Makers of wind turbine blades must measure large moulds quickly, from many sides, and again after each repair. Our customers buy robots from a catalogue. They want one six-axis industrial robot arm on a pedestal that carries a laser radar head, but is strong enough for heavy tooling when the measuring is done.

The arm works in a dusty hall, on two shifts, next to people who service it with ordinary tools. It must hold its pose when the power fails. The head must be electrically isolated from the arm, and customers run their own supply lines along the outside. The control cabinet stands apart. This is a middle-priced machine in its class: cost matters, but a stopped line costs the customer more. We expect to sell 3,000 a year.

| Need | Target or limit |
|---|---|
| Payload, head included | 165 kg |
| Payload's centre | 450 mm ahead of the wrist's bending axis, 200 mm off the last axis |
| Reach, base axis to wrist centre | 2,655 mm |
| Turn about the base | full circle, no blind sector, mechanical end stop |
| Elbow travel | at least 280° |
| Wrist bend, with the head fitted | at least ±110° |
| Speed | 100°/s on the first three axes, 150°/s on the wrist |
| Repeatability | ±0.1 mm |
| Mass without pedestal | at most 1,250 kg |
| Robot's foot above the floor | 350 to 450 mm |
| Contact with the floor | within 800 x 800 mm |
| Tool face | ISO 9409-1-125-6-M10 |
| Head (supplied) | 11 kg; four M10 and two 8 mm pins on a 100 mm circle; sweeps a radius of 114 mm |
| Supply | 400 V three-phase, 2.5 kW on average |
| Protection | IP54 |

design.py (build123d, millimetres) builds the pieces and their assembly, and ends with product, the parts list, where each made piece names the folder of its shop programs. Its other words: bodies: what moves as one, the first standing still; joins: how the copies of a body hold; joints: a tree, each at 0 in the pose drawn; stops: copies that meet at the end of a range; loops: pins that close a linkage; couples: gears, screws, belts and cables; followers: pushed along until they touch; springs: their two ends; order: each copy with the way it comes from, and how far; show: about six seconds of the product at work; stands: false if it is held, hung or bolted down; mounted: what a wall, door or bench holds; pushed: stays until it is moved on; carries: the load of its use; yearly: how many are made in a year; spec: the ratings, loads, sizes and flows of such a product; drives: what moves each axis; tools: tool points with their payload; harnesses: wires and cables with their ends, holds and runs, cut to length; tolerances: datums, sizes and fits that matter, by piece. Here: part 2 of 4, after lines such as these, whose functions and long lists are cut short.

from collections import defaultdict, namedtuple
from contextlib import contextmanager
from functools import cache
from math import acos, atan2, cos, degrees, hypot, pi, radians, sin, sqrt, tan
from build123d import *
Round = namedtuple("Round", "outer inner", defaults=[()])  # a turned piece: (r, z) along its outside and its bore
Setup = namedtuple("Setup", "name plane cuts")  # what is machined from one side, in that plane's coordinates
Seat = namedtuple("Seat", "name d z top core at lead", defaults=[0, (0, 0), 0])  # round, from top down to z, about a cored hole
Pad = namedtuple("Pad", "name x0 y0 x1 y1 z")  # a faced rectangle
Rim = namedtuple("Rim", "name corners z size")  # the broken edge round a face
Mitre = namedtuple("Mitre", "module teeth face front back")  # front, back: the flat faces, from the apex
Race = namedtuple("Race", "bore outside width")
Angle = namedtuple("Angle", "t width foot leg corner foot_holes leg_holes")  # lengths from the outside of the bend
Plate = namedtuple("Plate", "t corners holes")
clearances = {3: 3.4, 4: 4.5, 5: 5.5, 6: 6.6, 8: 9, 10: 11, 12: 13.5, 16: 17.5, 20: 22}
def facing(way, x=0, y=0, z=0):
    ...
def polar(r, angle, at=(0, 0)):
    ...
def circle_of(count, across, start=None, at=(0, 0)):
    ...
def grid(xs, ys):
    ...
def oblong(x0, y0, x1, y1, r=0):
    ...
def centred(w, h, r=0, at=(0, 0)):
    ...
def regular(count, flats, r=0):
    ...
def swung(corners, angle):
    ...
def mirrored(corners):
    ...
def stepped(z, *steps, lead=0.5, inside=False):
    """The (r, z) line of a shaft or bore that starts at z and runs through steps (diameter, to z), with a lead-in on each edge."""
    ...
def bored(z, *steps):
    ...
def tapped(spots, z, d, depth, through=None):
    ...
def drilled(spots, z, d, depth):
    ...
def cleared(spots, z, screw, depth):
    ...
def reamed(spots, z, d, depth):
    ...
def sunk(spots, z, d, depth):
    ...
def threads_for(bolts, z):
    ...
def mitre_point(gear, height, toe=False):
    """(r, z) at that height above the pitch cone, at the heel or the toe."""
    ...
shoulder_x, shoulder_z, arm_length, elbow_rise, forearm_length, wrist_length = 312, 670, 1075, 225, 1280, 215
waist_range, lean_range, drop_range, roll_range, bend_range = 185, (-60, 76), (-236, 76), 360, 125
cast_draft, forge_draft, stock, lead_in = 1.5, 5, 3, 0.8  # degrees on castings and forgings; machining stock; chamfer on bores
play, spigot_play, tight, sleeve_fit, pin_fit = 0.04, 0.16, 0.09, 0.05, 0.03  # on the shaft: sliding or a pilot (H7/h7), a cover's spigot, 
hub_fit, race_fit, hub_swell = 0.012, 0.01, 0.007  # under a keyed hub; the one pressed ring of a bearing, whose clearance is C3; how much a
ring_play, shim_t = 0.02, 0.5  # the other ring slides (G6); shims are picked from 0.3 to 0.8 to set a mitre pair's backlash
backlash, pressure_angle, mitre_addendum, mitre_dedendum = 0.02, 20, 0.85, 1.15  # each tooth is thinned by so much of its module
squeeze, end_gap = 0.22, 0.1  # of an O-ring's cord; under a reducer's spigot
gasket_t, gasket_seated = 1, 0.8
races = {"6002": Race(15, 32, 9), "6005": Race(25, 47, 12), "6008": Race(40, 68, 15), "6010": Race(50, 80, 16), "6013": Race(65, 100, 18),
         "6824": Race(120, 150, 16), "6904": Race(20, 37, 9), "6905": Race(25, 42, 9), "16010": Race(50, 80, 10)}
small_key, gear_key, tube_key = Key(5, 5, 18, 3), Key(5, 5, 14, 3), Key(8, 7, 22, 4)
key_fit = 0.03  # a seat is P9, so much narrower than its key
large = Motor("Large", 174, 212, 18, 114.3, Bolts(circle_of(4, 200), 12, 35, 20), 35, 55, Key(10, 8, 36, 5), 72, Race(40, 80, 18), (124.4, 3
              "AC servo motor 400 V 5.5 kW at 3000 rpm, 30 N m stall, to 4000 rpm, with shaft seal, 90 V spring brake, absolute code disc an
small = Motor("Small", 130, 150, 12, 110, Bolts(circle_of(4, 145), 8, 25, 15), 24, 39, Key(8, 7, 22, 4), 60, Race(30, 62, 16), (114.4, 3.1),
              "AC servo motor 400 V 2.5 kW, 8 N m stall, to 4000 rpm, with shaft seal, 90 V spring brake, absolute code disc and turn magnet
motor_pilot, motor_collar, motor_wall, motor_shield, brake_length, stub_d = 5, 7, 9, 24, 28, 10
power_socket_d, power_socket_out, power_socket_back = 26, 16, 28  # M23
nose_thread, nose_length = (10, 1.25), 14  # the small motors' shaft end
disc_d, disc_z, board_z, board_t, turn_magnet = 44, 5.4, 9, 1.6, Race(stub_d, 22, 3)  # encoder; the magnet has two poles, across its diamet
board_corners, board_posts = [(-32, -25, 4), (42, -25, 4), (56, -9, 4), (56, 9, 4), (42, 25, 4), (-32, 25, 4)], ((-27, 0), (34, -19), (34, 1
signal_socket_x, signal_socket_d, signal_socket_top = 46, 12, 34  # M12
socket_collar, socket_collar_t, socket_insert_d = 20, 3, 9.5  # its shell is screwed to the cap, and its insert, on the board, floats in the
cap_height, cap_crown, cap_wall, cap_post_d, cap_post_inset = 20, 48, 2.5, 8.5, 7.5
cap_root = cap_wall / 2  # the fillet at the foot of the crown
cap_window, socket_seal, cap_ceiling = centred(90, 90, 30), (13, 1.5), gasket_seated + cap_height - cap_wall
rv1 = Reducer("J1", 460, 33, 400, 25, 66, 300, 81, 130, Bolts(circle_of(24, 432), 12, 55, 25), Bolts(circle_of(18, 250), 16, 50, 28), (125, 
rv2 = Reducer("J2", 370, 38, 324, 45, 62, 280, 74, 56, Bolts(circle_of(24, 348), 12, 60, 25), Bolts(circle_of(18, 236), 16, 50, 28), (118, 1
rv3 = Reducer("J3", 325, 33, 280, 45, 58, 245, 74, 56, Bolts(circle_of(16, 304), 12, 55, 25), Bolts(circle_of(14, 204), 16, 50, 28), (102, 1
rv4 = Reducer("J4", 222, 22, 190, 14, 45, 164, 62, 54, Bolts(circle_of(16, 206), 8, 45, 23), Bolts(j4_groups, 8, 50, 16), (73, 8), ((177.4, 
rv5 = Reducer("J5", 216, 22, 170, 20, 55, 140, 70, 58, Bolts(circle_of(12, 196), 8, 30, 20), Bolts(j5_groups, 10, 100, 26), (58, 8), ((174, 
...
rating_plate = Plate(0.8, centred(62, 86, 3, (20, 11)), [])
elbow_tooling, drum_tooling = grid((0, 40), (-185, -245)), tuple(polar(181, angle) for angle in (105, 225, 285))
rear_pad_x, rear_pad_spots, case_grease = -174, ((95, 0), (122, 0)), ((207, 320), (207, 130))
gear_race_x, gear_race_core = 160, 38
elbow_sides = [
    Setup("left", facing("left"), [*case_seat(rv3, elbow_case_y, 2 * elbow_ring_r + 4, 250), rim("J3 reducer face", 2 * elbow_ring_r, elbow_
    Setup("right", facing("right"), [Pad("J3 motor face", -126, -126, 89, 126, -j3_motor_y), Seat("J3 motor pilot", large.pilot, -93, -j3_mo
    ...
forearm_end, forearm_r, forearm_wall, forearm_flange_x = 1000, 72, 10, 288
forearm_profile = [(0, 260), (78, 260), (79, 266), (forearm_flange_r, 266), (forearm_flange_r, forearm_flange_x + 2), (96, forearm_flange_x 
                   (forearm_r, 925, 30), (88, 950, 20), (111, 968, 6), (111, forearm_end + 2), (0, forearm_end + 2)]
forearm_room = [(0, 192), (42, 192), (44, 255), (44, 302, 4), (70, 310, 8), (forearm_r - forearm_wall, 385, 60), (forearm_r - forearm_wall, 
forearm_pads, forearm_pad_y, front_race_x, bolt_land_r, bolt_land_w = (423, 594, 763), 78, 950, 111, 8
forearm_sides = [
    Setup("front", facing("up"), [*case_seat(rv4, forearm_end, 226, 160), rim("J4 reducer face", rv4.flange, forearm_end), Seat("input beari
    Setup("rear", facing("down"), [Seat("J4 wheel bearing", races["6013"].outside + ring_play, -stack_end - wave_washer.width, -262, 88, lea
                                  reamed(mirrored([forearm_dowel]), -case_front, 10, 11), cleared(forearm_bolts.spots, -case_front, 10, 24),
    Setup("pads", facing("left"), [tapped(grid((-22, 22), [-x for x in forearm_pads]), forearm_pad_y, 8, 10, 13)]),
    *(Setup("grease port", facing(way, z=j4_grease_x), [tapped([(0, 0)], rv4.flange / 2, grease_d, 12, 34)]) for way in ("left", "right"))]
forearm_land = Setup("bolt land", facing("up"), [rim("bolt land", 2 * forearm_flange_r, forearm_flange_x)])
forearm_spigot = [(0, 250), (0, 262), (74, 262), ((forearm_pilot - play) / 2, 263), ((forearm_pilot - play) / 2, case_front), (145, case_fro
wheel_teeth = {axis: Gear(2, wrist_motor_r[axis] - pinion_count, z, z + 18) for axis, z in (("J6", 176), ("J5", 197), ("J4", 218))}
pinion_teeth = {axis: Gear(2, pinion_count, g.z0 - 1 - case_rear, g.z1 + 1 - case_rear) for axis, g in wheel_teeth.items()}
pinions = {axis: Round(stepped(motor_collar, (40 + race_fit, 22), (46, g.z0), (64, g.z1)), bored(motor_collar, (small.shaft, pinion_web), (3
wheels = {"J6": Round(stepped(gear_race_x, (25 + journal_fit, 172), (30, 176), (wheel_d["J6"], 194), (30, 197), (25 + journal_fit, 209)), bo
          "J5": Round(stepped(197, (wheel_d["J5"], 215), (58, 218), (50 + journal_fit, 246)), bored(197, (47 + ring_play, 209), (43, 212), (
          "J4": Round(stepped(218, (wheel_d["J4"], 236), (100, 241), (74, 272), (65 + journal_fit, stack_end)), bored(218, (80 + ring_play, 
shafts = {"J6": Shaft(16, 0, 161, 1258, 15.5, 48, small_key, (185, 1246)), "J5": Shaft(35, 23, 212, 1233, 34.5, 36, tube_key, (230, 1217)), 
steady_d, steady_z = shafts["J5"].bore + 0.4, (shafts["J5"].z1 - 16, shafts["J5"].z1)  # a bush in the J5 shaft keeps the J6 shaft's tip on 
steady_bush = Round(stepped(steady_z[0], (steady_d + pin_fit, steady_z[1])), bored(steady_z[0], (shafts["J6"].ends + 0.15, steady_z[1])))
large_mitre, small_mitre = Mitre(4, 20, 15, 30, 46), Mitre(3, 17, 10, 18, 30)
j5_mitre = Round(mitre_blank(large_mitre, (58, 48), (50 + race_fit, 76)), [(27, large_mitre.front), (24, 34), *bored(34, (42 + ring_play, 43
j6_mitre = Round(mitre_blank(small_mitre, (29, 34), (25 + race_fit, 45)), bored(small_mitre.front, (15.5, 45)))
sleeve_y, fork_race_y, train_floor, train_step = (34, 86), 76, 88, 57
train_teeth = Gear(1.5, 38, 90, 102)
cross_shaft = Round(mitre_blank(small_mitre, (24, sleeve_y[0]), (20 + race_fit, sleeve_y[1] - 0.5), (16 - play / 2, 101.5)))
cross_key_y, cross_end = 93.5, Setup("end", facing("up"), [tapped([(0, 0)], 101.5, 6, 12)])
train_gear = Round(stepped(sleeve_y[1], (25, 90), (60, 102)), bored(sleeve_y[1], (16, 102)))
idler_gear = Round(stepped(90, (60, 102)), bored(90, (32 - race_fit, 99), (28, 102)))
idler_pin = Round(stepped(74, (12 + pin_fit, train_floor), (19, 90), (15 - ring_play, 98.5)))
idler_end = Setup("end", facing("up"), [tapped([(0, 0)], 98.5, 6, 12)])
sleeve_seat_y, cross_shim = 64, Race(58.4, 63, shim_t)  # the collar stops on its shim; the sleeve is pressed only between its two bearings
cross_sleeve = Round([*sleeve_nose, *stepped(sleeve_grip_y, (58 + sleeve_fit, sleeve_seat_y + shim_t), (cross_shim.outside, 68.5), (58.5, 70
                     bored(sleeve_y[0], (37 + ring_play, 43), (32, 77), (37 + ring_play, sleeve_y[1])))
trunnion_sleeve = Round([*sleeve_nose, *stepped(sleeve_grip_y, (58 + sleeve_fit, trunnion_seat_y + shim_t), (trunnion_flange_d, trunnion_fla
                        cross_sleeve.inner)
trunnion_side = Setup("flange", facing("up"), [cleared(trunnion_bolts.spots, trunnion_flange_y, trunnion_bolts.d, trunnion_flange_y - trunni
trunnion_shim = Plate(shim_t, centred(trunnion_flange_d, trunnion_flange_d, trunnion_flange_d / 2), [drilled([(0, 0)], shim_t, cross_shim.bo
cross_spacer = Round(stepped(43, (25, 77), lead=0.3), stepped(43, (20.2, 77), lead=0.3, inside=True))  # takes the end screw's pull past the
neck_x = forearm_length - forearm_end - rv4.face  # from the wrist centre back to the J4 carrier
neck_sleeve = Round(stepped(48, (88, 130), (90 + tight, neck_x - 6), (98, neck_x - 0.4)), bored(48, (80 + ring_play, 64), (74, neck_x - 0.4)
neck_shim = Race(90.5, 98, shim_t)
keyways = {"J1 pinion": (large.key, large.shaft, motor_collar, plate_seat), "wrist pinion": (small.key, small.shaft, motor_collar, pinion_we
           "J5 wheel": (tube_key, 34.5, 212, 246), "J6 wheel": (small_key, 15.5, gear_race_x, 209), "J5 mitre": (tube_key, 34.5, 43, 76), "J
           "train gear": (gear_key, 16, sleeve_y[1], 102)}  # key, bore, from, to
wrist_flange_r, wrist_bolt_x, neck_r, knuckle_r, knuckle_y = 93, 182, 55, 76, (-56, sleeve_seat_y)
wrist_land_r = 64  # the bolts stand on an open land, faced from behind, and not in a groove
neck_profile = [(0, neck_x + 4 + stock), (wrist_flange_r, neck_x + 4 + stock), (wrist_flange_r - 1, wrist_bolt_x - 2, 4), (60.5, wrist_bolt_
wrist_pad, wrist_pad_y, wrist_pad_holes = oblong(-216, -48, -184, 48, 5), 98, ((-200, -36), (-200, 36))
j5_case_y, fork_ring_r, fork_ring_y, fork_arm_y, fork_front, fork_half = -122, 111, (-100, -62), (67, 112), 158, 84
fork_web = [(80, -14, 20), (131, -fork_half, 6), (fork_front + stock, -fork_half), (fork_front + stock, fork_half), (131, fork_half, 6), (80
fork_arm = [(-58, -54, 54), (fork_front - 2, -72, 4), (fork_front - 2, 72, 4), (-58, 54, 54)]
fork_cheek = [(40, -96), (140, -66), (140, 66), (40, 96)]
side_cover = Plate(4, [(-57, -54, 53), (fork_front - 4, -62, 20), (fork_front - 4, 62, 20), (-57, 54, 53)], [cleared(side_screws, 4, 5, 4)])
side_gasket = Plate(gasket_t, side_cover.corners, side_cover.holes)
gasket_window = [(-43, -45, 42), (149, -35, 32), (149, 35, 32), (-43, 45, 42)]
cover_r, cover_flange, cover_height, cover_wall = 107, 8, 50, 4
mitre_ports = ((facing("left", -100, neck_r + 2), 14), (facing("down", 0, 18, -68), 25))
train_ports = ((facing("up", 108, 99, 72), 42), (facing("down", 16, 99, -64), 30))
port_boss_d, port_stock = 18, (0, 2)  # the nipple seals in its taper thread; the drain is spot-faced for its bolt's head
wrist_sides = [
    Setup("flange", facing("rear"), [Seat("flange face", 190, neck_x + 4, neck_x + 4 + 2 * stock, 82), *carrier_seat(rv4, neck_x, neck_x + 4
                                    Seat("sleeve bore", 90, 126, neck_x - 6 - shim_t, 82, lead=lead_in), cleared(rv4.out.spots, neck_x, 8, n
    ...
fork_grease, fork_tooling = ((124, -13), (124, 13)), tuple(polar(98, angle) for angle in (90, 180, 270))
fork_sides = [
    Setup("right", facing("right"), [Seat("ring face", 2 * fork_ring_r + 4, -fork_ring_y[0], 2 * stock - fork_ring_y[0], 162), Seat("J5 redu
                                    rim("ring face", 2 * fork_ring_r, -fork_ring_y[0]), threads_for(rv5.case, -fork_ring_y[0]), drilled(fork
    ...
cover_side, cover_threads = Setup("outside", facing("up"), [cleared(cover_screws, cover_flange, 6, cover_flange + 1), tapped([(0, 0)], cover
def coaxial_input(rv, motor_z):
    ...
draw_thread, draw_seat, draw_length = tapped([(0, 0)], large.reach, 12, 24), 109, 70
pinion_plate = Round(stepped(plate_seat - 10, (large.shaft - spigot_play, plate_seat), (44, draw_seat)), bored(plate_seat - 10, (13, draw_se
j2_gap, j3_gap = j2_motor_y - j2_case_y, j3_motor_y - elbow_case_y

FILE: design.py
inputs = {"J1": Round(stepped(waist_z - centre_seat_z, (centre_flange_d - play, -25), (rv1.bore, 4.1), (rv1.bore + 4, 9.9), (rv1.bore, 40)), bored(waist_z - centre_seat_z, (106, 40))),
          "J2": coaxial_input(rv2, j2_gap), "J3": coaxial_input(rv3, j3_gap),
          "J4": Round(stepped(-60, (65 + race_fit, -32), (72, -22), (rv4.bore, 4.1), (rv4.bore + 4, 9.9), (rv4.bore, 30)), bored(-60, (49.5, -24), (38, 30))),
          "J5": Round(stepped(-17, (40 + race_fit, -2), (46, 0), (rv5.bore, 4.1), (rv5.bore + 4, 9.9), (rv5.bore, 46), (34.5 - ring_play, 76))),
          "J6": Round(stepped(-24, (15.5 - ring_play, 1), (rv6.bore, 4.1), (rv6.bore + 4, 9.9), (rv6.bore, 29), (24, 31), (20 + race_fit, 40)))}
input_keyways = {"J2": (large.key, large.shaft, j2_gap, j2_gap + large.reach), "J3": (large.key, large.shaft, j3_gap, j3_gap + large.reach), "J4": (tube_key, 49.5, -60, -25)}
input_keys = {"J5": (tube_key, 34.5, 61), "J6": (small_key, 15.5, -12)}

# Tool flange: ISO 9409-1-125-6-M10 with its 80 H7 pilot, and a second pin hole for the adapter
flange_d, flange_t, tool_pilot, tool_bolts, tool_dowels = 160, wrist_length - fork_front - rv6.face, 80, circle_of(6, 125), grid((62.5, -62.5), (0,))
end_cap_d, end_cap_t = 40, 7  # shuts the J6 grease in
tool_flange = Round(stepped(-3, (flange_d, flange_t), lead=1), bored(-3, (rv6.carrier, 0), (end_cap_d, end_cap_t), (tool_pilot, flange_t)))
flange_side = Setup("face", facing("up"), [cleared(rv6.out.spots, flange_t, 8, flange_t + 1), sunk(rv6.out.spots, flange_t, 14, 9), tapped(tool_bolts, flange_t, 10, flange_t + 3),
                                          reamed(tool_dowels, flange_t, 10, 10), reamed([(rv6.dowel[0], 0)], flange_t, rv6.dowel[1], flange_t + 1)])
insulator = Plate(2, centred(flange_d, flange_d, flange_d / 2), [cleared([*tool_bolts, *tool_dowels], 2, 10, 2)])
adapter_t, adapter_dowels, head_bolts, head_dowels = 20, grid((-43, 43), (0,)), circle_of(4, 100), grid((0,), (-50, 50))
collar_seat, collar = 5.5, Round(stepped(-5, (13, 0), (21, 2), lead=0.3), [(5.1, -5), (5.1, 2)])  # keeps each bolt off the adapter
adapter = Round(stepped(0, (flange_d, adapter_t), lead=1), bored(0, (63, adapter_t)))
adapter_side = Setup("face", facing("up"), [cleared(tool_bolts, adapter_t, 12, adapter_t + 1), sunk(tool_bolts, adapter_t, 22, adapter_t - collar_seat), reamed(tool_dowels, adapter_t, 10, adapter_t + 1), tapped(circle_of(4, 86), adapter_t, 10, adapter_t),
                                           reamed(adapter_dowels, adapter_t, 8, 8)])

# Laser radar head: z up from its foot, x the way it looks
head_drop, head_out = 285, 140  # from the flange to its foot; the cheeks sweep a radius of 114
head_socket_z, head_socket_angle, lead_clamp_x = 108, 255, 16  # its socket for power and data
head_socket = Plane((*polar(84, head_socket_angle), head_socket_z), z_dir=(*polar(1, head_socket_angle), 0))
head_bracket = Angle(10, 160, head_out + 80, head_drop + 80, 80, [cleared(circle_of(4, 100, at=(head_out, 0)), 0, 10, 10), reamed([(head_out, y) for _, y in head_dowels], 0, 8, 11)],
                     [cleared(circle_of(4, 86, at=(head_drop, 0)), 0, 10, 10), reamed([(head_drop, y) for y, _ in adapter_dowels], 0, 8, 11)])
head_gusset, head_gusset_y = Plate(8, [(0, 16), (16, 0), (76, 0), (76, 22, 6), (34, 136, 60), (12, 285, 4), (0, 285)], [tapped(grid((lead_clamp_x,), (head_socket_z - 10, head_socket_z + 10)), 8, 6, 8)]), 68  # from the bracket's inner corner
head_threads = tapped(head_bolts, 0, 10, 18)
head_body = [(0, 0), (80, 0, 6), (84, 92, 20), (68, 116, 15), (68, 140, 4), (0, 140)]
head_neck, head_axis_z, optics_half, head_pod_z, head_pod_y = 140, 276, 32, 52, (82, 152)
head_cheek = [(-44, 152, 12), (44, 152, 12), (72, 258, 60), (60, 336, 46), (-60, 336, 46), (-72, 258, 60)]
cheek_screws, handle_screws = grid((-18, 18), (-50, 50)), grid((0,), (-48, 48))  # M5
trunnion_d, trunnion_length, pod_thread, pod_nose = 30, 15, (40, 1.5), 10
pan_range, tilt_range, pan_spindle = 180, 45, ((70, head_neck - 24), (60, head_neck))  # the spindle and its bearing
head_cheek_y, head_handle = (35, 94), [(-54, 336), (-46, 388, 26), (46, 388, 26), (54, 336), (43, 336), (37, 378, 18), (-37, 378, 18), (-43, 336)]
cheek_threads, handle_threads = tapped([spot for spot in cheek_screws if spot[1] < 0], -head_cheek[0][1], 5, 8), tapped(handle_screws, -head_handle[0][1], 5, 8)

# ======== Cable clamps and brackets ========
Clamp = namedtuple("Clamp", "size bore height span length screw")  # DIN 3015-1, groups 5, 4 and 1; the cable lies at half the height
trunk_clamp, arm_clamp, clamp_t, clamp_thread = Clamp("Trunk", 35, 58, 52, 71, 50), Clamp("Arm", 26.9, 42, 40, 59, 35), 30, 6
lead_clamp = Clamp("Lead", 7.6, 27, 20, 37, 20)
base_bracket = Angle(6, 64, 60, deck_z - stock - base_clamp_z + 38, 8, [cleared(grid((38,), (-20, 20)), 0, 8, 6)], [tapped(grid([deck_z - stock - base_clamp_z + s * trunk_clamp.span / 2 for s in (1, -1)], (0,)), 0, 6, 6)])
riser_out = riser_r + arm_clamp.height / 2 + 6
clamp_pair = (-arm_clamp.span / 2, arm_clamp.span / 2)
riser_bracket = Angle(6, 66, riser_out - 260, riser_z - table_z + 16, 8, [cleared(grid((riser_out - 275,), (-20, 20)), 0, 8, 6)], [tapped(grid((riser_z - table_z,), clamp_pair), 0, 6, 6)])
arm_bracket_rise, arm_bracket_out = 72, 48
arm_bracket = Angle(6, 66, arm_bracket_rise + 16, arm_bracket_out + 16, 8, [cleared(grid((arm_bracket_rise,), (-20, 20)), 0, 8, 6)], [tapped(grid((arm_bracket_out,), clamp_pair), 0, 6, 6)])
turret_strap = Plate(6, oblong(-226, strap_z - 20, 40, strap_z + 20, 8), [cleared(strap_spots, 6, 8, 6), tapped(grid((-trunk_clamp.span / 2, trunk_clamp.span / 2), (strap_z,)), 6, 6, 6)])
elbow_clamps = {"ring": (178, 20), "elbow": (20, 0)}  # Y, and the slant that leads the loop past the gear case
elbow_strap = Plate(6, oblong(-14, -18, 212, 18, 8), [cleared(rear_pad_spots, 6, 8, 6), tapped([polar(s, slant, (y, 0)) for y, slant in elbow_clamps.values() for s in clamp_pair], 6, 6, 6)])


# ======== Features ========
def outline(corners):
    """A face through the corners, each rounded by its radius."""
    if sum(a[0] * b[1] - a[1] * b[0] for a, b in zip(corners, [*corners[1:], corners[0]])) < 0:
        corners = corners[::-1]
    points, runs = [Vector(c[0], c[1]) for c in corners], []
    for k, (p, corner) in enumerate(zip(points, corners)):
        a, b = (points[k - 1] - p).normalized(), (points[(k + 1) % len(points)] - p).normalized()
        r, half = corner[2] if len(corner) > 2 else 0, radians(a.get_angle(b)) / 2
        runs.append([p + a * r / tan(half), p + (a + b).normalized() * (r / sin(half) - r), p + b * r / tan(half)] if r else [p])
    edges = []
    for run, following in zip(runs, runs[1:] + runs[:1]):
        if len(run) > 1:
            edges.append(Edge.make_three_point_arc(*run))
        if (run[-1] - following[0]).length > 1e-6:
            edges.append(Edge.make_line(run[-1], following[0]))
    if all(e.geom_type == GeomType.CIRCLE for e in edges):
        edges = [Edge.make_circle(edges[0].radius, Plane(edges[0].arc_center))]
    return Face(Wire(edges))


def slab(plane, corners, z0, z1, taper=0, mode=Mode.ADD):
    """Extrudes the outline from z0 to z1 of the plane; it narrows on the way by the taper."""
    start = Plane(plane.offset(z0).origin, x_dir=plane.x_dir, z_dir=plane.z_dir * (z1 - z0))
    return extrude(start * outline(corners if z1 > z0 else mirrored(corners)), abs(z1 - z0), taper=taper, mode=mode)


def turned(plane, corners, mode=Mode.ADD):
    """Revolves the (r, z) outline about the plane's normal."""
    return revolve(plane * (Plane.XZ * outline(corners)), Axis(plane.origin, plane.z_dir), mode=mode)


def boss(plane, d, z0, z1, spots=((0, 0),), taper=0, mode=Mode.ADD):
    """A cylinder or cone at each spot, d across at z0."""
    h, axis = abs(z1 - z0), plane.z_dir * (1 if z1 > z0 else -1)
    feet = [Plane(plane.from_local_coords((x, y, z0)), x_dir=plane.x_dir, z_dir=axis) for x, y in spots]
    return add([Solid.make_cone(d / 2, d / 2 - h * tan(radians(taper)), h, p) if taper else Solid.make_cylinder(d / 2, h, p) for p in feet], mode=mode)


def ridge(r, z, way):
    """Draft on the end face of a round casting that is parted at Y = 0."""
    roof = Solid.extrude(Plane.YZ.offset(-r) * outline([(-r - 1, z), (r + 1, z), (0, z + way * r / 50)]), (2 * r, 0, 0))
    add(roof & Solid.make_cylinder(r, 20, Plane.XY.offset(z - 10)))


def lathe(piece, mode=Mode.ADD):
    inner = piece.inner or [(0, piece.outer[0][1]), (0, piece.outer[-1][1])]
    turned(Plane.XY, [*piece.outer, *inner[::-1]], mode)


def holes(plane, *groups):
    for h in groups:
        point = 0 if h.kind == "counterbore" else 0.3 * h.drill
        step = [(h.d / 2, -h.depth), (h.drill / 2, -h.depth)] if h.kind == "tap" and h.drill_depth > h.depth else []
        line = [(0, 1), (h.d / 2, 1), *step, (h.drill / 2 if step else h.d / 2, -h.drill_depth), (0, -h.drill_depth - point)]
        tool = Solid.revolve(Plane.XZ * outline(line), 360, Axis.Z)
        add([plane * Pos(x, y, h.z) * tool for x, y in h.spots], mode=Mode.SUBTRACT, clean=False)


def break_edge(plane, edge):
    """A chamfer of 45 degrees that runs out 0.5 beyond the outline."""
    foot, height = Face(outline(edge.corners).outer_wire().offset_2d(0.5)), edge.size + 0.5
    tool = Solid.extrude(foot, (0, 0, height + 0.5)) - Solid.extrude_taper(foot, (0, 0, height + 0.5), 45)
    add(plane * Pos(0, 0, edge.z - height) * tool, mode=Mode.SUBTRACT)


def machine(*sides):
    for side in sides:
        for cut in side.cuts:
            if isinstance(cut, Pad):
                slab(side.plane, oblong(*cut[1:5], 10), cut.z, cut.z + 2 * stock, mode=Mode.SUBTRACT)
            elif isinstance(cut, Seat):
                r, lead = cut.d / 2, cut.lead
                mouth = [(r, cut.top - lead), (r + lead, cut.top)] if lead else [(r, cut.top)]
                turned(Plane(side.plane.location * Pos(*cut.at)), [(0, cut.z), (r, cut.z), *mouth, (0, cut.top)], Mode.SUBTRACT)
            elif isinstance(cut, Rim):
                break_edge(side.plane, cut)
            else:
                holes(side.plane, cut)


def tooth_flank(module, teeth, addendum=1.0, dedendum=1.25):
    """(radius, half the tooth's angle) along an involute, from root to tip."""
    r, angle = module * teeth / 2, radians(pressure_angle)
    base, root, tip = r * cos(angle), r - dedendum * module, r + addendum * module
    radii = [root + (tip - root) * k / 4 for k in range(5)]
    rolls = [acos(min(1, base / q)) for q in radii]
    return [(q, degrees(module * (pi / 2 - backlash) / (2 * r) + tan(angle) - angle - tan(a) + a)) for q, a in zip(radii, rolls)]


def spur_teeth(gear):
    """Cuts the gaps; a tooth stands on +X."""
    flank, half = tooth_flank(gear.module, gear.teeth, 1.05), 180 / gear.teeth
    left, right = ([Vector(*polar(r, side * (half - a)), gear.z0) for r, a in flank] for side in (1, -1))
    mouth = Vector(flank[-1][0] + 1, 0, gear.z0)
    gap = Face(Wire([Edge.make_spline(left), Edge.make_three_point_arc(left[-1], mouth, right[-1]), Edge.make_spline(right[::-1]), Edge.make_line(right[0], left[0])]))
    tool = Solid.extrude(gap, (0, 0, gear.z1 - gear.z0))
    with PolarLocations(0, gear.teeth, half):
        add(tool, mode=Mode.SUBTRACT)


def mitre_flank(gear):
    """One flank of the gap on +X, at the heel, from root to tip: the involute of the back cone."""
    virtual, points = gear.teeth * sqrt(2), []
    for q, a in tooth_flank(gear.module, virtual, mitre_addendum + 0.05, mitre_dedendum):
        r, z = mitre_point(gear, q - gear.module * virtual / 2)
        points.append(Vector(*polar(r, 180 / gear.teeth - a * sqrt(2)), z))
    return points


def mitre_teeth(gear):
    sections = []
    for share in (0.55, 1.2):
        left, right = ([Vector(p.X, side * p.Y, p.Z) * share for p in mitre_flank(gear)] for side in (1, -1))
        left, right = ([p * (gear.module * gear.teeth * share / (p.X + p.Z)) for p in flank] for flank in (left, right))
        mouth = (left[-1] + right[-1]) / 2 + Vector(share, 0, -share)
        sections.append(Wire([Edge.make_spline(left), Edge.make_three_point_arc(left[-1], mouth, right[-1]), Edge.make_spline(right[::-1]), Edge.make_line(right[0], left[0])]))
    with PolarLocations(0, gear.teeth):
        add(Solid.make_loft(sections, ruled=True), mode=Mode.SUBTRACT)


def keyway_reach(key, bore):
    return bore / 2 + key.h - key.sunk + 0.3


def keyway(key, bore, z0, z1):
    slab(Plane.XY, oblong(0, -key.w / 2, keyway_reach(key, bore), key.w / 2), z0, z1, mode=Mode.SUBTRACT)


def key_shape(key, d, z, mode=Mode.ADD):
    """The key, or its seat, on the +X side of a shaft."""
    pinch = key_fit if mode == Mode.SUBTRACT else 0
    slab(facing("front"), centred(key.w - pinch, key.length - pinch, (key.w - pinch) / 2, (0, z)), d / 2 - key.sunk, d / 2 - key.sunk + key.h, mode=mode)


def ring_groove(seal, z, way):
    """A face groove for an O-ring (bore, cord), sunk from z against the way that the face looks."""
    middle, cord = (seal[0] + seal[1]) / 2, seal[1]
    turned(Plane.XY, oblong(middle - 0.65 * cord, z, middle + 0.65 * cord, z - way * cord * (1 - squeeze)), Mode.SUBTRACT)


def flat_piece(plate, *sides):
    with BuildPart() as part:
        slab(Plane.XY, plate.corners, 0, plate.t)
        holes(Plane.XY, *plate.holes)
        machine(*sides)
    return part.part


def ring_plate(ring):
    return Plate(ring.width, centred(ring.outside, ring.outside, ring.outside / 2), [drilled([(0, 0)], ring.width, ring.bore, ring.width)])


def gasket_piece(plate, window):
    with BuildPart() as part:
        add(flat_piece(plate))
        slab(Plane.XY, window, -1, plate.t + 1, mode=Mode.SUBTRACT)
    return part.part


def angle_radius(angle):
    return 1.5 * angle.t


def angle_planes(angle):
    """The inner faces of foot and leg; x runs away from the bend."""
    return Plane.XY.offset(angle.t), Plane((angle.t, 0, 0), x_dir=(0, 0, 1), z_dir=(1, 0, 0))


def angle_piece(angle):
    """A bent bracket: the foot lies along +X, the leg stands along +Z."""
    half, r = angle.width / 2, angle_radius(angle) + angle.t
    with BuildPart() as part:
        with BuildSketch(Plane.XZ):
            with Locations((r, r)):
                Circle(r)
                Circle(r - angle.t, mode=Mode.SUBTRACT)
            Rectangle(2 * r, 2 * r, mode=Mode.INTERSECT)
        extrude(amount=half, both=True)
        for plane, length, groups in zip(angle_planes(angle), (angle.foot, angle.leg), (angle.foot_holes, angle.leg_holes)):
            slab(plane, [(r, -half), (length, -half, angle.corner), (length, half, angle.corner), (r, half)], -angle.t, 0)
            holes(plane, *groups)
    return part.part


def round_piece(piece, *sides):
    with BuildPart() as part:
        lathe(piece)
        machine(*sides)
    return part.part


def cast_piece(skin, cores, sides):
    with BuildPart() as part:
        add(skin)
        add(cores, mode=Mode.SUBTRACT)
        machine(*sides)
    return part.part


ACROSS = facing("right")  # outlines in (X, Z)


def across(corners, y0, y1, taper=0, mode=Mode.ADD):
    return slab(ACROSS, corners, -y0, -y1, taper, mode)


def shrunk(corners, by):
    (x0, y0, r), (x1, y1, _) = corners[0], corners[2]
    return oblong(x0 + by, y0 + by, x1 - by, y1 - by, r - by)


# ======== Pedestal and base ========
def make_floor_plate():
    return flat_piece(floor_plate, floor_plate_side)


def make_column():
    with BuildPart() as part:
        with BuildSketch():
            RectangleRounded(column_w, column_w, column_r)
            RectangleRounded(column_w - 2 * column_wall, column_w - 2 * column_wall, column_r - column_wall, mode=Mode.SUBTRACT)
        extrude(amount=pedestal_height - floor_plate.t - top_plate.t)
    return part.part


def make_top_plate():
    return flat_piece(top_plate, *top_plate_sides)


@cache
def base_skin():
    with BuildPart() as part:
        slab(Plane.XY, centred(2 * base_x, 2 * base_y, 20), base_parting, foot_t + 2, cast_draft)
        for spot in foot_pads:
            slab(Plane.XY, centred(foot_pad_w - 2, foot_pad_h - 2, 16, spot), base_parting, -stock, cast_draft)
        for corners, top in base_blocks:
            slab(Plane.XY, corners, base_parting, top, cast_draft)
        boss(Plane.XY, 348, base_top - 4, base_top + stock, taper=cast_draft)
        slab(facing("front"), centred(*panel_pad, 10, (0, panel_z)), panel_x, 12 - base_x)
        for angle in (0, 180):
            slab(facing("rear", panel_x, 0, panel_z), swung(box_land, angle), 0, box_land_t)
        boss(Plane.XY, skirt_d, foot_t, skirt_top, taper=skirt_slope)
    return part.part


@cache
def base_core():
    with BuildPart() as part:
        for corners, top in base_blocks:
            room = shrunk(corners, base_wall)
            slab(Plane.XY, room, base_parting, min(top - base_wall, deck_z - stock), cast_draft)
            slab(Plane.XY, room, base_parting, -50, cast_draft)
        boss(Plane.XY, deck_hole, deck_z - 10, base_top + 60, taper=cast_draft)
        slab(facing("front"), centred(*base_window, 20, (0, panel_z)), panel_x - 5, 24 - base_x)
        boss(Plane.XY, skirt_d - 2 * base_wall - 4, foot_t + 2, skirt_top - 20, taper=skirt_slope)
        across(lever_rib, lever_room[0] - base_wall, lever_room[0], mode=Mode.SUBTRACT)
        across(oblong(-90, lever_roof, 90, cheek_top), lever_room[0], base_y, mode=Mode.SUBTRACT)
        boss(facing("left", z=lever_z), 50, lever_room[1], base_y, mode=Mode.SUBTRACT)
        across([*lever_slot, *((-x, z) for x, z in lever_slot[::-1])], *lever_room)
    return part.part


def make_base():
    return cast_piece(base_skin(), base_core(), base_sides)


def make_stop_lever():
    return flat_piece(stop_lever)


def make_stop_dog():
    with BuildPart() as part:
        slab(Plane.XY, dog_corners, 0, dog_t)
        machine(*dog_sides)
    return part.part


def box_cutouts():
    """Outlines of all openings in the connector box's panel."""
    return [*(centred(*s.cut, 3, s.spot) for s in (signal_socket, power_socket)), *(centred(*option_cut, 3, s) for s in option_spots), centred(battery_w + 2, battery_w + 2, 3, battery_spot),
            *(centred(port_d + 0.5, port_d + 0.5, port_d / 2 + 0.25, s) for s in port_spots), centred(clearances[5], clearances[5], clearances[5] / 2, earth_spot)]


def box_holes():
    pairs = (*(([s.spot], s.screws) for s in (signal_socket, power_socket)), (option_spots, option_screws), ([battery_spot], battery_screws))
    return [cleared([(x + dx, y + dy) for centres, spots in pairs for x, y in centres for dx, dy in spots], box_t, 4, box_t)]


def make_connector_box():
    """The panel lies on z = 0; sides and lips fold toward the base. The corners close, and are welded tight with their reliefs."""
    r, x, y, t = 2 * box_t, box_w / 2, box_h / 2, box_t
    side = [(x - r, 0), (x, 0, r), (x, box_deep - t, t), (x + box_lip, box_deep - t), (x + box_lip, box_deep), (x - t, box_deep, r), (x - t, t, t), (x - r, t)]
    end = [(y - r, 0), (y, 0, r), (y, box_deep), (y - t, box_deep), (y - t, t, t), (y - r, t)]
    with BuildPart() as part:
        slab(Plane.XY, centred(box_w - 2 * r, box_h - 2 * r), 0, t)
        for s in (1, -1):
            slab(Plane.XZ, [(s * u, *rest) for u, *rest in side], r - y, y - r)
            slab(Plane.YZ, [(s * u, *rest) for u, *rest in end], r - x, x - r)
            slab(Plane.XZ, [(s * u, *rest) for u, *rest in ((x, r), *side[2:6], (x - t, r))], t + box_seam - y, y - t - box_seam)
            slab(Plane.YZ, oblong(s * (y - t), r, s * y, box_deep), -x, x)
        for corners in box_cutouts():
            slab(Plane.XY, corners, -1, t + 1, mode=Mode.SUBTRACT)
        holes(Plane.XY, *box_holes(), cleared(box_screws, box_deep, 6, t))
    return part.part


def make_blanking_plate():
    return flat_piece(blanking_plate)


def make_blanking_gasket():
    return gasket_piece(blanking_gasket, centred(*option_cut, 3))


def make_box_gasket():
    return gasket_piece(box_gasket, box_gasket_window)


# ======== Turret ========
SHOULDER = facing("left", shoulder_x, 0, shoulder_z)


def at_shoulder(corners):
    return [(x + shoulder_x, z + shoulder_z, *r) for x, z, *r in corners]


@cache
def turret_skin():
    with BuildPart() as part:
        turned(Plane.XY, table_profile)
        slab(Plane.XY, tail, tail_z, table_z)
        turned(SHOULDER, [(0, ring_y0), (ring_r - 4, ring_y0, 14), (ring_r, 20), (ring_r, ring_y1, 4), (0, ring_y1)])
        across(upright, *upright_y)
        across(side_plate, *side_plate_y)
        across(plate_lug, *side_plate_y)
        across(bracket_wall, *bracket_wall_y)
        across(lug_web, *lug_web_y)
        turned(Plane.XY, pipe_collar)
        across(name_pad, side_plate_y[0] + 1, side_plate_y[0] - 4, 10)
        boss(ACROSS, pivot_boss_d, -pivot_faces[0] - stock, -side_plate_y[0] - 2, [(pivot_x, pivot_z)])
        boss(ACROSS, pivot_boss_d - 10, 0, pivot_grip - pivot_faces[0] + stock, [(pivot_x, pivot_z)])
        for lean, side in zip(lean_range, (1, -1)):
            across(at_shoulder(swung([(x, side * y, *r) for x, y, *r in stop_lug], 90 - stop_angle - lean)), *stop_lug_y)
        slab(facing("front"), gusset, *gusset_x)
        for x in fork_pads:
            across(oblong(x - fork_pad_w / 2, fork_pad_z[0], x + fork_pad_w / 2, fork_pad_z[1], 6), fork_pad_y, -150)
        turned(facing("up", 0, j1_motor_y), [(0, table_z - 4), (motor_stand_d / 2, table_z - 4), (motor_stand_d / 2, j1_motor_z - 26, 8), (86, j1_motor_z - 24), (0, j1_motor_z - 24)])
        slab(facing("up", 0, j1_motor_y), motor_stand_top, j1_motor_z - 25, j1_motor_z + stock)
    return part.part


@cache
def turret_core():
    spigot, flange = rv2.spigot / 2 - stock, rv2.flange / 2 + 3
    with BuildPart() as part:
        turned(Plane.XY, [(0, waist_z - 10), (rv1.spigot / 2 - stock, waist_z - 10), (rv1.spigot / 2 - stock, waist_z + rv1.deep - stock), (gear_room_r, waist_z + rv1.deep - stock), (gear_room_r, gear_room_z, 3),
                          (48, gear_room_z), (48, table_z + 5), (0, table_z + 5)])
        boss(Plane.XY, 62, gear_room_z - 5, j1_motor_z + 10, [(0, j1_motor_y)])
        turned(SHOULDER, [(0, ring_y0 - 5), (ring_recess_r + 1, ring_y0 - 5), (ring_recess_r - 3, j2_motor_y + 4, 10), (123, j2_motor_y + 4), (121, j2_motor_y - stock), (50, j2_motor_y - stock),
                          (50, j2_case_y - rv2.deep + stock), (spigot, j2_case_y - rv2.deep + stock), (spigot, j2_case_y + stock), (flange, j2_case_y + stock), (flange + 1, ring_y1 + 5), (0, ring_y1 + 5)])
        for angle in ring_ribs:
            slab(Plane(Pos(shoulder_x, 0, shoulder_z) * Rot(0, -angle, 0)), ring_rib, -7, 7, mode=Mode.SUBTRACT)
        boss(ACROSS, pivot_core, -pivot_faces[0] - 10, pivot_grip - pivot_faces[0] + 10, [(pivot_x, pivot_z)])
        across(upright_room, upright_y[0] + 16, upright_y[1] - 16)
        boss(Plane.XY, feed_post_d, table_z, shoulder_z - ring_recess_r, [feed_post], mode=Mode.SUBTRACT)
        for angle in table_pockets:
            slab(Plane.XY, swung(table_pocket, angle), 322, 364)
    return part.part


def make_turret():
    return cast_piece(turret_skin(), turret_core(), turret_sides)


def make_centre_gear():
    with BuildPart() as part:
        lathe(centre_gear)
        machine(centre_gear_side)
        spur_teeth(centre_teeth)
    return part.part


def keyed_gear(blank, teeth, slot):
    with BuildPart() as part:
        lathe(blank)
        if isinstance(teeth, Mitre):
            mitre_teeth(teeth)
        else:
            spur_teeth(teeth)
        keyway(*slot)
    return part.part

def make_j1_pinion():
    return keyed_gear(j1_pinion, j1_pinion_teeth, keyways["J1 pinion"])


def make_pinion_plate():
    return round_piece(pinion_plate)


def make_cable_pipe():
    return round_piece(cable_pipe, pipe_side)


def make_pipe_liner():
    with BuildPart() as part:
        turned(Plane.XY, pipe_liner)
        boss(Plane.XY, 10, -liner_t / 2, 0, liner_screws, 2)
        holes(Plane.XY, sunk(pipe_screws, 0, 11, liner_t), cleared(liner_screws, 0, 4, liner_t))
    return part.part


# ======== Lower arm ========
def arm_section(z, x0, x1, y0, y1, wall=0):
    """Across the beam: its front and rear faces lean in from the parting."""
    slope, inner = tan(radians(cast_draft)), min(arm_corner, arm_parting - y0 - 4)
    if wall:
        return Plane.XY.offset(z) * outline(oblong(x0 + wall + 2, y0 + wall, x1 - wall - 2, y1 - wall, 12))
    low, high, outer = (arm_parting - y0) * slope, (y1 - arm_parting) * slope, min(arm_corner, y1 - arm_parting - 4)
    return Plane.XY.offset(z) * outline([(x0 + low, y0, inner), (x1 - low, y0, inner), (x1, arm_parting), (x1 - high, y1, outer), (x0 + high, y1, outer), (x0, arm_parting)])


@cache
def arm_skin():
    with BuildPart() as part:
        loft([arm_section(*row) for row in arm_rows])
        turned(facing("left"), shoulder_hub)
        turned(facing("left", z=arm_length), elbow_hub)
        for z, face in ((0, shoulder_face), (arm_length, elbow_face)):
            boss(facing("left", z=z), 152, face - 12, face + stock, taper=8, mode=Mode.SUBTRACT)
        for y in (120, crank_face_y + stock):
            boss(facing("left"), crank_boss_d, arm_parting, y, [(-crank_r, 0)], cast_draft)
        across(stop_block, stop_block_y[1], stop_block_y[0], 1)
        across(elbow_stop, arm_parting - 20, elbow_stop_y, cast_draft)
        across(oblong(arm_pad_x, arm_pad_z[0], -40, arm_pad_z[1], 4), arm_parting, arm_pad_y - 36, cast_draft)
    return part.part


@cache
def arm_core():
    low, high = shoulder_face + hub_floor, elbow_face + hub_floor
    with BuildPart() as part:
        loft([arm_section(*row, arm_wall) for row in arm_room_rows])
        turned(facing("left"), [(0, low - 2), (100, low - 2), (102, low + stock), (131, low + stock), (133, low - 2), (shoulder_recess_r - 3, low - 2, 10), (shoulder_recess_r, arm_parting), (shoulder_recess_r - 2, 340), (0, 340)])
        turned(facing("left", z=arm_length), [(0, high - 2), (84, high - 2), (86, high + stock), (115, high + stock), (117, high - 2), (elbow_recess_r, high - 2, 6), (elbow_recess_r - 3, 380), (0, 380)])
        for y in (arm_pad_y - 26, 284):
            across(arm_window, arm_parting, y, cast_draft)
        across(oblong(-40, 850, 80, 1000), 276, 303)
        across(elbow_stop_room, arm_parting - 20, elbow_stop_y + arm_wall, cast_draft)
        across(centred(70, 27, 6, (0, hub_clamp_z)), low - 12, hub_clamp_y, 1, Mode.SUBTRACT)
        boss(facing("left"), crank_boss_d - 4, low - 12, crank_face_y + 2, [(-crank_r, 0)], mode=Mode.SUBTRACT)
    return part.part


@cache
def arm_slot():
    with BuildPart() as part:
        slab(Plane.XY, oblong(-240, eye_slot[1], eye_slot[0], eye_slot[2], 4), -175, 175)
    return part.part


def make_lower_arm():
    return cast_piece(arm_skin(), [arm_core(), arm_slot()], arm_sides)


def make_hub_cover():
    return flat_piece(hub_cover)


# ======== Balancer ========
@cache
def can_skin():
    with BuildPart() as part:
        turned(Plane.XY, [(0, can_rear - 2), (96, can_rear - 2), (98, can_rear + 2), (can_r, can_rear + 8, 42), (can_r, can_front + 2), (0, can_front + 2)])
        ridge(96, can_rear - 2, -1)
        ridge(can_r, can_front + 2, 1)
        for way in ("left", "right"):
            turned(facing(way), [(0, 110), (44, 110), (42, can_half + stock), (0, can_half + stock)])
    return part.part


@cache
def can_core():
    room, mouth = can_r - can_wall, can_mouth / 2 - stock
    with BuildPart() as part:
        turned(Plane.XY, [(0, can_rear - 60), (54, can_rear - 60), (54, can_rear + 14), (room, can_rear + 18, 34), (room, -70, 20), (122, -45, 10), (122, 45, 10), (room, 70, 20), (room, 205, 20), (122, 230, 10),
                          (122, 250), (mouth, 255), (mouth, can_front + 70), (0, can_front + 70)])
        ridge(54, can_rear - 60, -1)
        ridge(mouth, can_front + 70, 1)
    return part.part


def make_balancer_can():
    with BuildPart() as part:
        add(can_skin())
        add(can_core(), mode=Mode.SUBTRACT)
        turned(Plane.XY, [(0, 248), *bored(248, (can_mouth, can_front))[1:], (can_r + 1, can_front), (can_r + 1, can_front + 6), (0, can_front + 6)], Mode.SUBTRACT)
        boss(Plane.XY, 2 * can_r, can_rear - 6, can_rear, mode=Mode.SUBTRACT)
        machine(*can_sides, *can_ends)
    return part.part


def make_balancer_cover():
    return round_piece(can_cover, *can_cover_sides)


def make_balancer_lid():
    return flat_piece(can_lid)


def make_balancer_rod():
    return round_piece(Round([(rod_d / 2, 0), (rod_d / 2, rod_length)]), *rod_ends)


def eye_forging():
    with BuildPart() as part:
        for z in (0, eye_t):
            slab(Plane.XY, eye_corners, eye_t / 2, z, forge_draft)
    return part.part


def make_rod_eye():
    with BuildPart() as part:
        add(eye_forging())
        machine(*eye_sides)
    return part.part


def make_spring_disc():
    return round_piece(spring_disc)


def coil_spring(coil):
    with BuildPart() as part:
        with BuildSketch():
            Circle(coil.outside / 2)
            Circle(coil.outside / 2 - coil.wire, mode=Mode.SUBTRACT)
        extrude(amount=spring_length)
    return part.part


def make_outer_spring():
    return coil_spring(springs["Outer spring"])


def make_middle_spring():
    return coil_spring(springs["Middle spring"])


def make_inner_spring():
    return coil_spring(springs["Inner spring"])


def make_guide_bush():
    return round_piece(guide_bush)


def make_pivot_bush():
    return round_piece(pivot_bush)


def make_eye_bush():
    return round_piece(eye_bush)


def make_pivot_pin():
    return round_piece(pivot_pin, pin_side, *pivot_grease)


def make_crank_pin():
    return round_piece(crank_pin, pin_side, *crank_grease)


@cache
def bracket_skin():
    with BuildPart() as part:
        slab(Plane.XY, bracket_corners, -stock, bracket_t, cast_draft)
        boss(Plane.XY, pivot_boss_d - 8, 0, pivot_grip + stock, taper=cast_draft)
        slab(Plane.XY, bracket_pocket, bracket_t + 1, 22, 15, Mode.SUBTRACT)
    return part.part


def make_balancer_bracket():
    with BuildPart() as part:
        add(bracket_skin())
        machine(*bracket_sides)
    return part.part


# ======== Elbow and forearm ========
@cache
def elbow_skin():
    front = facing("front", z=elbow_rise)
    with BuildPart() as part:
        slab(front, centred(2 * case_half, 2 * case_half, 42), case_rear + 2, case_front - 2)
        boss(front, 2 * forearm_flange_r + 2, case_front - 4, case_front + stock)
        for spot in wrist_motor_spots.values():
            slab(front, centred(small.frame + 2, small.frame + 2, 30, spot), case_rear - stock, case_rear + 4)
        across(chin, 2 - case_half, case_half - 2)
        for s in (1, -1):
            slab(facing("front"), [(s * y, z) for y, z in chin_bevel], 90, case_front, mode=Mode.SUBTRACT)
        turned(facing("left"), elbow_drum)
        across(elbow_web, 84, case_half - 4)
        for angle in drum_ribs:
            slab(Plane(Rot(0, -angle, 0)), drum_rib, -7, 7)
        across(oblong(rear_pad_x, -20, -110, 20, 5), 82, 140)
        boss(facing("left"), 30, elbow_ring_y + 6, elbow_case_y - 10, drum_tooling)
        across(elbow_lug, case_half - 6, elbow_lug_y, 5)
    return part.part


@cache
def elbow_core():
    front, room = facing("front", z=elbow_rise), 2 * (case_half - case_wall)
    with BuildPart() as part:
        slab(front, centred(room, room, 30), *case_room)
        boss(front, 140, case_room[0] + 5, case_front + 10)
        boss(front, gear_race_core, gear_race_x - 2, case_room[0] + 1)
        boss(front, 58, case_rear - 10, case_room[1] - 5, wrist_motor_spots.values())
        turned(facing("left"), elbow_drum_room)
        across(chin_room, -100, 52)
        across(chin_side_room, case_wall + 2 - case_half, case_half - case_wall - 2)
    return part.part


def make_elbow_housing():
    return cast_piece(elbow_skin(), elbow_core(), elbow_sides)


def make_rating_plate():
    return flat_piece(rating_plate)


@cache
def forearm_skin():
    with BuildPart() as part:
        turned(Plane.XY, forearm_profile)
        for k, way in ((1, -1), (3, -1), (4, 1), (-2, 1)):
            ridge(*forearm_profile[k], way)
        for x in forearm_pads:
            slab(facing("left"), centred(80, 36, 17, (0, -x)), 55, forearm_pad_y, 5)
        for way in ("front", "rear"):
            slab(facing(way, z=655), centred(22, 520, 10), forearm_r - 4, forearm_r + 2, 30)
    return part.part


@cache
def forearm_core():
    with BuildPart() as part:
        turned(Plane.XY, forearm_room)
        for k, way in ((1, -1), (-2, 1)):
            ridge(*forearm_room[k], way)
    return part.part


def make_forearm():
    with BuildPart() as part:
        add(forearm_skin())
        add(forearm_core(), mode=Mode.SUBTRACT)
        turned(Plane.XY, forearm_spigot, Mode.SUBTRACT)
        turned(Plane.XY, oblong(bolt_land_r, forearm_flange_x, forearm_flange_r + 1, forearm_flange_x + bolt_land_w), Mode.SUBTRACT)
        machine(*forearm_sides, forearm_land)
    return part.part


def make_j4_pinion():
    return keyed_gear(pinions["J4"], pinion_teeth["J4"], keyways["wrist pinion"])


def make_j5_pinion():
    return keyed_gear(pinions["J5"], pinion_teeth["J5"], keyways["wrist pinion"])


def make_j6_pinion():
    return keyed_gear(pinions["J6"], pinion_teeth["J6"], keyways["wrist pinion"])


def make_j4_wheel():
    return keyed_gear(wheels["J4"], wheel_teeth["J4"], keyways["J4 wheel"])


def make_j5_wheel():
    return keyed_gear(wheels["J5"], wheel_teeth["J5"], keyways["J5 wheel"])


def make_j6_wheel():
    return keyed_gear(wheels["J6"], wheel_teeth["J6"], keyways["J6 wheel"])


def shaft_ends(shaft):
    """(diameter, from, to) of the pressed rear end and the sliding front end."""
    return (shaft.ends + hub_fit, shaft.z0, shaft.z0 + shaft.end_length), (shaft.ends - play, shaft.z1 - shaft.end_length, shaft.z1)


def drive_shaft(shaft):
    (rear, _, z0), (front, z1, _) = shaft_ends(shaft)
    with BuildPart() as part:
        for d, a, b in ((rear, shaft.z0, z0), (shaft.d, z0, z1), (front, z1, shaft.z1)):
            boss(Plane.XY, d, a, b)
        chamfer([e for k in (0, -1) for e in part.edges().group_by(Axis.Z)[k]], 0.3)
        if shaft.bore:
            boss(Plane.XY, shaft.bore, shaft.z0, shaft.z1, mode=Mode.SUBTRACT)
        if shaft is shafts["J5"]:
            boss(Plane.XY, steady_d, *steady_z, mode=Mode.SUBTRACT)
        for z in shaft.keys:
            key_shape(shaft.key, shaft.ends, z, Mode.SUBTRACT)
    return part.part


def make_j4_shaft():
    return drive_shaft(shafts["J4"])


def make_j5_shaft():
    return drive_shaft(shafts["J5"])


def make_j6_shaft():
    return drive_shaft(shafts["J6"])


def make_steady_bush():
    return round_piece(steady_bush)


# ======== Wrist ========
@cache
def wrist_skin():
    with BuildPart() as part:
        turned(facing("rear"), neck_profile)
        turned(facing("left"), [(0, knuckle_y[0] - stock), (knuckle_r, knuckle_y[0] - stock), (knuckle_r, -14, 10), (66, 0, 10), (64, 60, 12), (49, 60), (48, knuckle_y[1] + stock), (0, knuckle_y[1] + stock)])
        for s in (1, -1):
            across(wrist_pad, s * 76, s * wrist_pad_y)
        for (plane, _), over in zip(mitre_ports, port_stock):
            boss(plane, port_boss_d, -8, over)
    return part.part


@cache
def wrist_core():
    with BuildPart() as part:
        turned(facing("rear"), [(0, 0), (44, 0), (44, 25), (45.5, 28), (45.5, 128), (41, 132), (41, neck_x + 12), (0, neck_x + 12)])
        turned(facing("left"), [(0, -70), (46, -70), (46, 38, 6), (25, 38), (25, 75), (0, 75)])
    return part.part


def make_wrist_housing():
    with BuildPart() as part:
        add(cast_piece(wrist_skin(), wrist_core(), wrist_sides))
        turned(facing("rear"), oblong(wrist_land_r, wrist_bolt_x - bolt_land_w, wrist_flange_r + 1, wrist_bolt_x), Mode.SUBTRACT)
    return part.part


@cache
def fork_skin():
    with BuildPart() as part:
        across(fork_web, -fork_half, fork_half)
        slab(facing("front"), clipped_square(2 * fork_half, j6_clip), 0, fork_front + 10, mode=Mode.INTERSECT)
        turned(facing("left"), [(0, fork_ring_y[0] - stock), (fork_ring_r, fork_ring_y[0] - stock), (fork_ring_r - 1, fork_ring_y[1], 6), (0, fork_ring_y[1])])
        across(fork_cheek, -86, fork_ring_y[1])
        across(fork_arm, fork_arm_y[0], fork_arm_y[1] + stock)
        boss(ACROSS, 22, 80, 90, fork_grease, 10)
        boss(facing("left", 2 * train_step), 78, sleeve_seat_y - 8, fork_arm_y[0] + 1)
        for (plane, _), over in zip(train_ports, port_stock):
            boss(plane, port_boss_d, -8, over)
    return part.part


@cache
def fork_core():
    with BuildPart() as part:
        boss(facing("left"), 162, fork_ring_y[0] - 10, fork_ring_y[1] + 4)
        boss(facing("left"), 62, fork_arm_y[0] - 2, fork_arm_y[1] + 10)
        turned(facing("left", 2 * train_step), [(0, -31), (29.5, -31, 6), (29.5, sleeve_y[0] + 1), (25, sleeve_y[0] + 5), (25, fork_arm_y[1] + 10), (0, fork_arm_y[1] + 10)])
        boss(facing("front"), 58, 2 * train_step, fork_front + 10)
    return part.part


def make_wrist_fork():
    return cast_piece(fork_skin(), fork_core(), fork_sides)


def cover_profile(face):
    """The round cover in section, with its joint face at that z."""
    r, w = rv5.spigot / 2 + 1.5, cover_wall
    return [(0, cover_height - w), (r - 1, cover_height - w, 14), (r - face / 46, face), (cover_r - face / 16, face), (cover_r - 0.5, cover_flange, 2), (r + w + 1, cover_flange, 2), (r + w - 1, cover_height, 18), (0, cover_height)]


def make_wrist_cover():
    with BuildPart() as part:
        turned(Plane.XY, cover_profile(0))
        machine(cover_side)
    return part.part


def make_side_cover():
    return flat_piece(side_cover)


def make_side_gasket():
    return gasket_piece(side_gasket, gasket_window)


def make_j5_mitre_gear():
    return keyed_gear(j5_mitre, large_mitre, keyways["J5 mitre"])


def make_j6_mitre_gear():
    return keyed_gear(j6_mitre, small_mitre, keyways["J6 mitre"])


def make_cross_shaft():
    with BuildPart() as part:
        lathe(cross_shaft)
        mitre_teeth(small_mitre)
        key_shape(gear_key, 16, cross_key_y, Mode.SUBTRACT)
        machine(cross_end)
    return part.part


def make_train_gear():
    return keyed_gear(train_gear, train_teeth, keyways["train gear"])


def make_idler_gear():
    with BuildPart() as part:
        lathe(idler_gear)
        spur_teeth(train_teeth)
    return part.part


def make_idler_pin():
    return round_piece(idler_pin, idler_end)


def make_cross_sleeve():
    return round_piece(cross_sleeve)


def make_trunnion_sleeve():
    return round_piece(trunnion_sleeve, trunnion_side)


def make_trunnion_shim():
    return flat_piece(trunnion_shim)


def make_cross_spacer():
    return round_piece(cross_spacer)


def make_cross_shim():
    return flat_piece(ring_plate(cross_shim))


def make_neck_shim():
    return flat_piece(ring_plate(neck_shim))


def make_neck_sleeve():
    return round_piece(neck_sleeve)


def make_tool_flange():
    return round_piece(tool_flange, flange_side)


def make_insulating_disc():
    return flat_piece(insulator)


def make_tool_adapter():
    return round_piece(adapter, adapter_side)


def make_head_bracket():
    return angle_piece(head_bracket)


def make_head_gusset():
    return flat_piece(head_gusset)


# ======== Cable brackets ========
def make_base_bracket():
    return angle_piece(base_bracket)


def make_riser_bracket():
    return angle_piece(riser_bracket)


def make_arm_bracket():
    return angle_piece(arm_bracket)


def make_turret_strap():
    return flat_piece(turret_strap)


def make_elbow_strap():
    return flat_piece(elbow_strap)


# ======== Encoders: z runs back from the motor's rear face ========
def cap_posts(motor):
    return circle_of(4, motor.frame / cos(pi / 8) - 2 * cap_post_inset, 67.5)


def cap_body(motor, wall=0):
    """The cap's outside, or with a wall the room in it."""
    with BuildPart() as part:
        slab(Plane.XY, regular(8, motor.frame - 1 - 2 * wall, 9 - wall), 0, cap_height - wall, cast_draft)
        fillet(part.edges().group_by(Axis.Z)[-1], 3.5 - wall)
        r, roof, root = motor.boss / 2 - wall, cap_height - wall, cap_root + wall
        turned(Plane.XY, [(0, 5), (r + root + 1, 5), (r + root + 1, roof), (r, roof, root), (r - 0.7, cap_crown - wall, 5 - wall), (0, cap_crown - wall)])
        if wall:
            for x, y in cap_posts(motor):
                post = oblong(hypot(x, y) - cap_post_d / 2, -cap_post_d / 2, motor.frame, cap_post_d / 2, 4)
                slab(Plane.XY, swung(post, degrees(atan2(y, x))), cap_height - 1, 0, 1, Mode.SUBTRACT)
            boss(Plane.XY, clearances[4] + 0.4, 0, cap_height, cap_posts(motor), 0.6)
            boss(Plane.XY, signal_socket_d + 0.6, cap_height - 5, cap_height, [(signal_socket_x, 0)], 1)
            for side in (1, -1):  # two ribs keep the socket's collar from turning
                slab(Plane.XY, centred(12, 2, 0.5, (signal_socket_x, side * (socket_collar / 2 + 1.1))), cap_height - wall, cap_height - wall - socket_collar_t, 1, Mode.SUBTRACT)
    return part.part


def encoder_cap(motor):
    with BuildPart() as part:
        add(cap_body(motor))
        add(cap_body(motor, cap_wall), mode=Mode.SUBTRACT)
    return part.part


def make_large_encoder_cap():
    return encoder_cap(large)


def make_small_encoder_cap():
    return encoder_cap(small)


def cap_gasket(motor):
    return Plate(gasket_t, regular(8, motor.frame - 1, 9), [cleared(cap_posts(motor), gasket_t, 4, gasket_t)])


def make_large_cap_gasket():
    return gasket_piece(cap_gasket(large), cap_window)


def make_small_cap_gasket():
    return gasket_piece(cap_gasket(small), cap_window)


def make_encoder_board():
    return flat_piece(Plate(board_t, board_corners, [drilled(board_posts, board_t, 3.2, board_t)]))


# ======== Bought: motors, with z along the shaft from the flange ========
def motor_bore(motor):
    return motor.frame - 2 * motor_wall


def stator_span(motor):
    return -motor.length + motor_shield + brake_length + 4, -motor_shield - 4


def race_levels(motor):
    return -motor.race.width - 4, 4 - motor.length


def shaft_seal(motor):
    """Runs on the shaft's collar, and keeps the gear room's grease out of winding and brake."""
    return Race(motor.race.bore + 6, motor.race.bore + 22, motor_pilot + 2)


def motor_threads(motor):
    return [tapped(cap_posts(motor), 0, 4, 12), tapped(board_posts, board_z, 3, 8)]

def make_motor_frame(motor):
    rear, side = facing("down", z=-motor.length), facing("front", z=power_socket_back - motor.length)
    with BuildPart() as part:
        slab(Plane.XY, centred(motor.frame, motor.frame, 14), -motor.flange, 0)
        slab(Plane.XY, regular(8, motor.frame - 0.5, 8), -motor.length, -motor.flange)
        boss(Plane.XY, motor.pilot - play, 0, motor_pilot)
        boss(rear, 7, 0, board_z, board_posts)
        slab(side, centred(34, 34, 4), 0, motor.frame / 2 + 4)
        boss(side, power_socket_d, 0, motor.frame / 2 + power_socket_out)
        boss(Plane.XY, motor_bore(motor), motor_shield - motor.length, -motor_shield, mode=Mode.SUBTRACT)
        boss(Plane.XY, ball_circle(motor.race), 2 - motor.length, -2, mode=Mode.SUBTRACT)
        boss(Plane.XY, shaft_seal(motor).outside, -2, motor_pilot, mode=Mode.SUBTRACT)
        boss(rear, stub_d + 1, -5, 1, mode=Mode.SUBTRACT)
        for z in race_levels(motor):
            boss(Plane.XY, motor.race.outside, z, z + motor.race.width, mode=Mode.SUBTRACT)
        ring_groove(motor.seal, 0, 1)
        holes(Plane.XY, cleared(motor.bolts.spots, 0, motor.bolts.d, motor.flange))
        holes(rear, *motor_threads(motor))
    return part.part


def make_motor_stator(motor):
    z0, z1 = stator_span(motor)
    r = motor_bore(motor) / 2
    with BuildPart() as part:
        turned(Plane.XY, [(0.66 * r, z0, 4), (r - 5, z0, 4), (r - 5, z0 + 14), (r, z0 + 14), (r, z1 - 14), (r - 5, z1 - 14), (r - 5, z1, 4), (0.66 * r, z1, 4), (0.66 * r, z1 - 14), (0.6 * r, z1 - 14), (0.6 * r, z0 + 14), (0.66 * r, z0 + 14)])
    return part.part


def make_motor_brake(motor):
    z = motor_shield - motor.length
    return round_piece(Round(stepped(z, (motor_bore(motor), z + 18), (motor_bore(motor) - 16, z + brake_length)), bored(z, (motor.race.bore + 1, z + brake_length))))


def make_motor_rotor(motor):
    z0, z1 = stator_span(motor)
    nose = [(nose_thread[0], motor.reach + nose_length)] if motor is small else []
    with BuildPart() as part:
        lathe(Round(stepped(-motor.length - disc_z - 1, (stub_d, 3 - motor.length), (motor.race.bore, z0 + 14), (0.6 * motor_bore(motor) - 1.5, z1 - 14), (motor.race.bore + 6, race_levels(motor)[0] - 0.1),
                            (motor.race.bore, -3.9), (motor.race.bore + 6, motor_collar), (motor.shaft, motor.reach), *nose)))
        key_shape(motor.key, motor.shaft, (motor_collar + motor.reach) / 2)
        if motor is large:
            holes(Plane.XY, draw_thread)
    return part.part


def make_code_disc():
    return flat_piece(Plate(1, centred(disc_d, disc_d, disc_d / 2), [drilled([(0, 0)], 1, stub_d, 1)]))


def make_encoder_socket():
    return round_piece(Round(stepped(0, (socket_insert_d, signal_socket_top - board_z - board_t))))


def make_socket_shell():
    """From the cap's ceiling."""
    with BuildPart() as part:
        slab(Plane.XY, swung(regular(6, socket_collar), 30), -socket_collar_t, 0)
        ring_groove(socket_seal, 0, 1)
        boss(Plane.XY, signal_socket_d, 0, signal_socket_top - cap_ceiling)
        boss(Plane.XY, socket_insert_d + 0.3, -socket_collar_t, signal_socket_top, mode=Mode.SUBTRACT)
    return part.part


# ======== Bought: reducers, with z from the case's mounting face toward the output ========
def clipped_square(w, clip):
    return [p for k in range(4) for p in swung([(w / 2, w / 2 - clip, 6), (w / 2 - clip, w / 2, 6)], 90 * k)]


def case_seal_z(rv):
    return 0 if rv is rv5 else -rv.deep


def race_rib(rv, gap):
    return oblong(rv.carrier / 2 - 3 - gap, 2 - gap, rv.carrier / 2 + 1, 14 + gap)


def make_reducer_case(rv):
    with BuildPart() as part:
        if rv is rv6:
            slab(Plane.XY, clipped_square(rv.flange, j6_clip), 0, rv.thick)
            lathe(Round(stepped(-rv.deep, (rv.spigot - play, 1), (j6_nose_d, rv.body))))
        else:
            lathe(Round(stepped(-rv.deep, (rv.spigot - play, 0), (rv.flange, rv.thick), (rv.spigot - play, rv.body), lead=0.8)))
        boss(Plane.XY, rv.carrier + play, -rv.deep, rv.body, mode=Mode.SUBTRACT)
        turned(Plane.XY, race_rib(rv, 0))
        ring_groove(rv.seals[0], case_seal_z(rv), -1)
        holes(Plane.XY, sunk(rv.case.spots, rv.thick, clearances[rv.case.d], rv.thick))
        if rv is rv5:
            holes(facing("down"), sunk(rv.case.spots, 0, 14, 9), cover_threads)
    return part.part


def carrier_threads(rv):
    return [] if rv is rv5 else [threads_for(rv.out, rv.face)] + [tapped(pipe_screws, rv.face, 6, 10)] * (rv is rv1)


def carrier_bore(rv):
    if rv in (rv1, rv4):
        d = rv.bore + 2 * play
        return [(d, 4), (rv.bore + 5, 10), *([(d, 62), (100, rv.face)] if rv is rv1 else [(d, rv.face)])]
    d = rv.bore + input_room
    middle = [(d, 3.5), (d + 4, 10.5)]
    if rv.axis not in input_races:
        return [*middle, (d, rv.face)]
    (rear, z0), (front, z1) = ((races[size], z) for size, z in input_races[rv.axis])
    return [(rear.outside + ring_play, z0 + rear.width), *middle, (d, z1 - 2), (max(d, ball_circle(front) + 4), z1), (front.outside + ring_play, rv.face)]
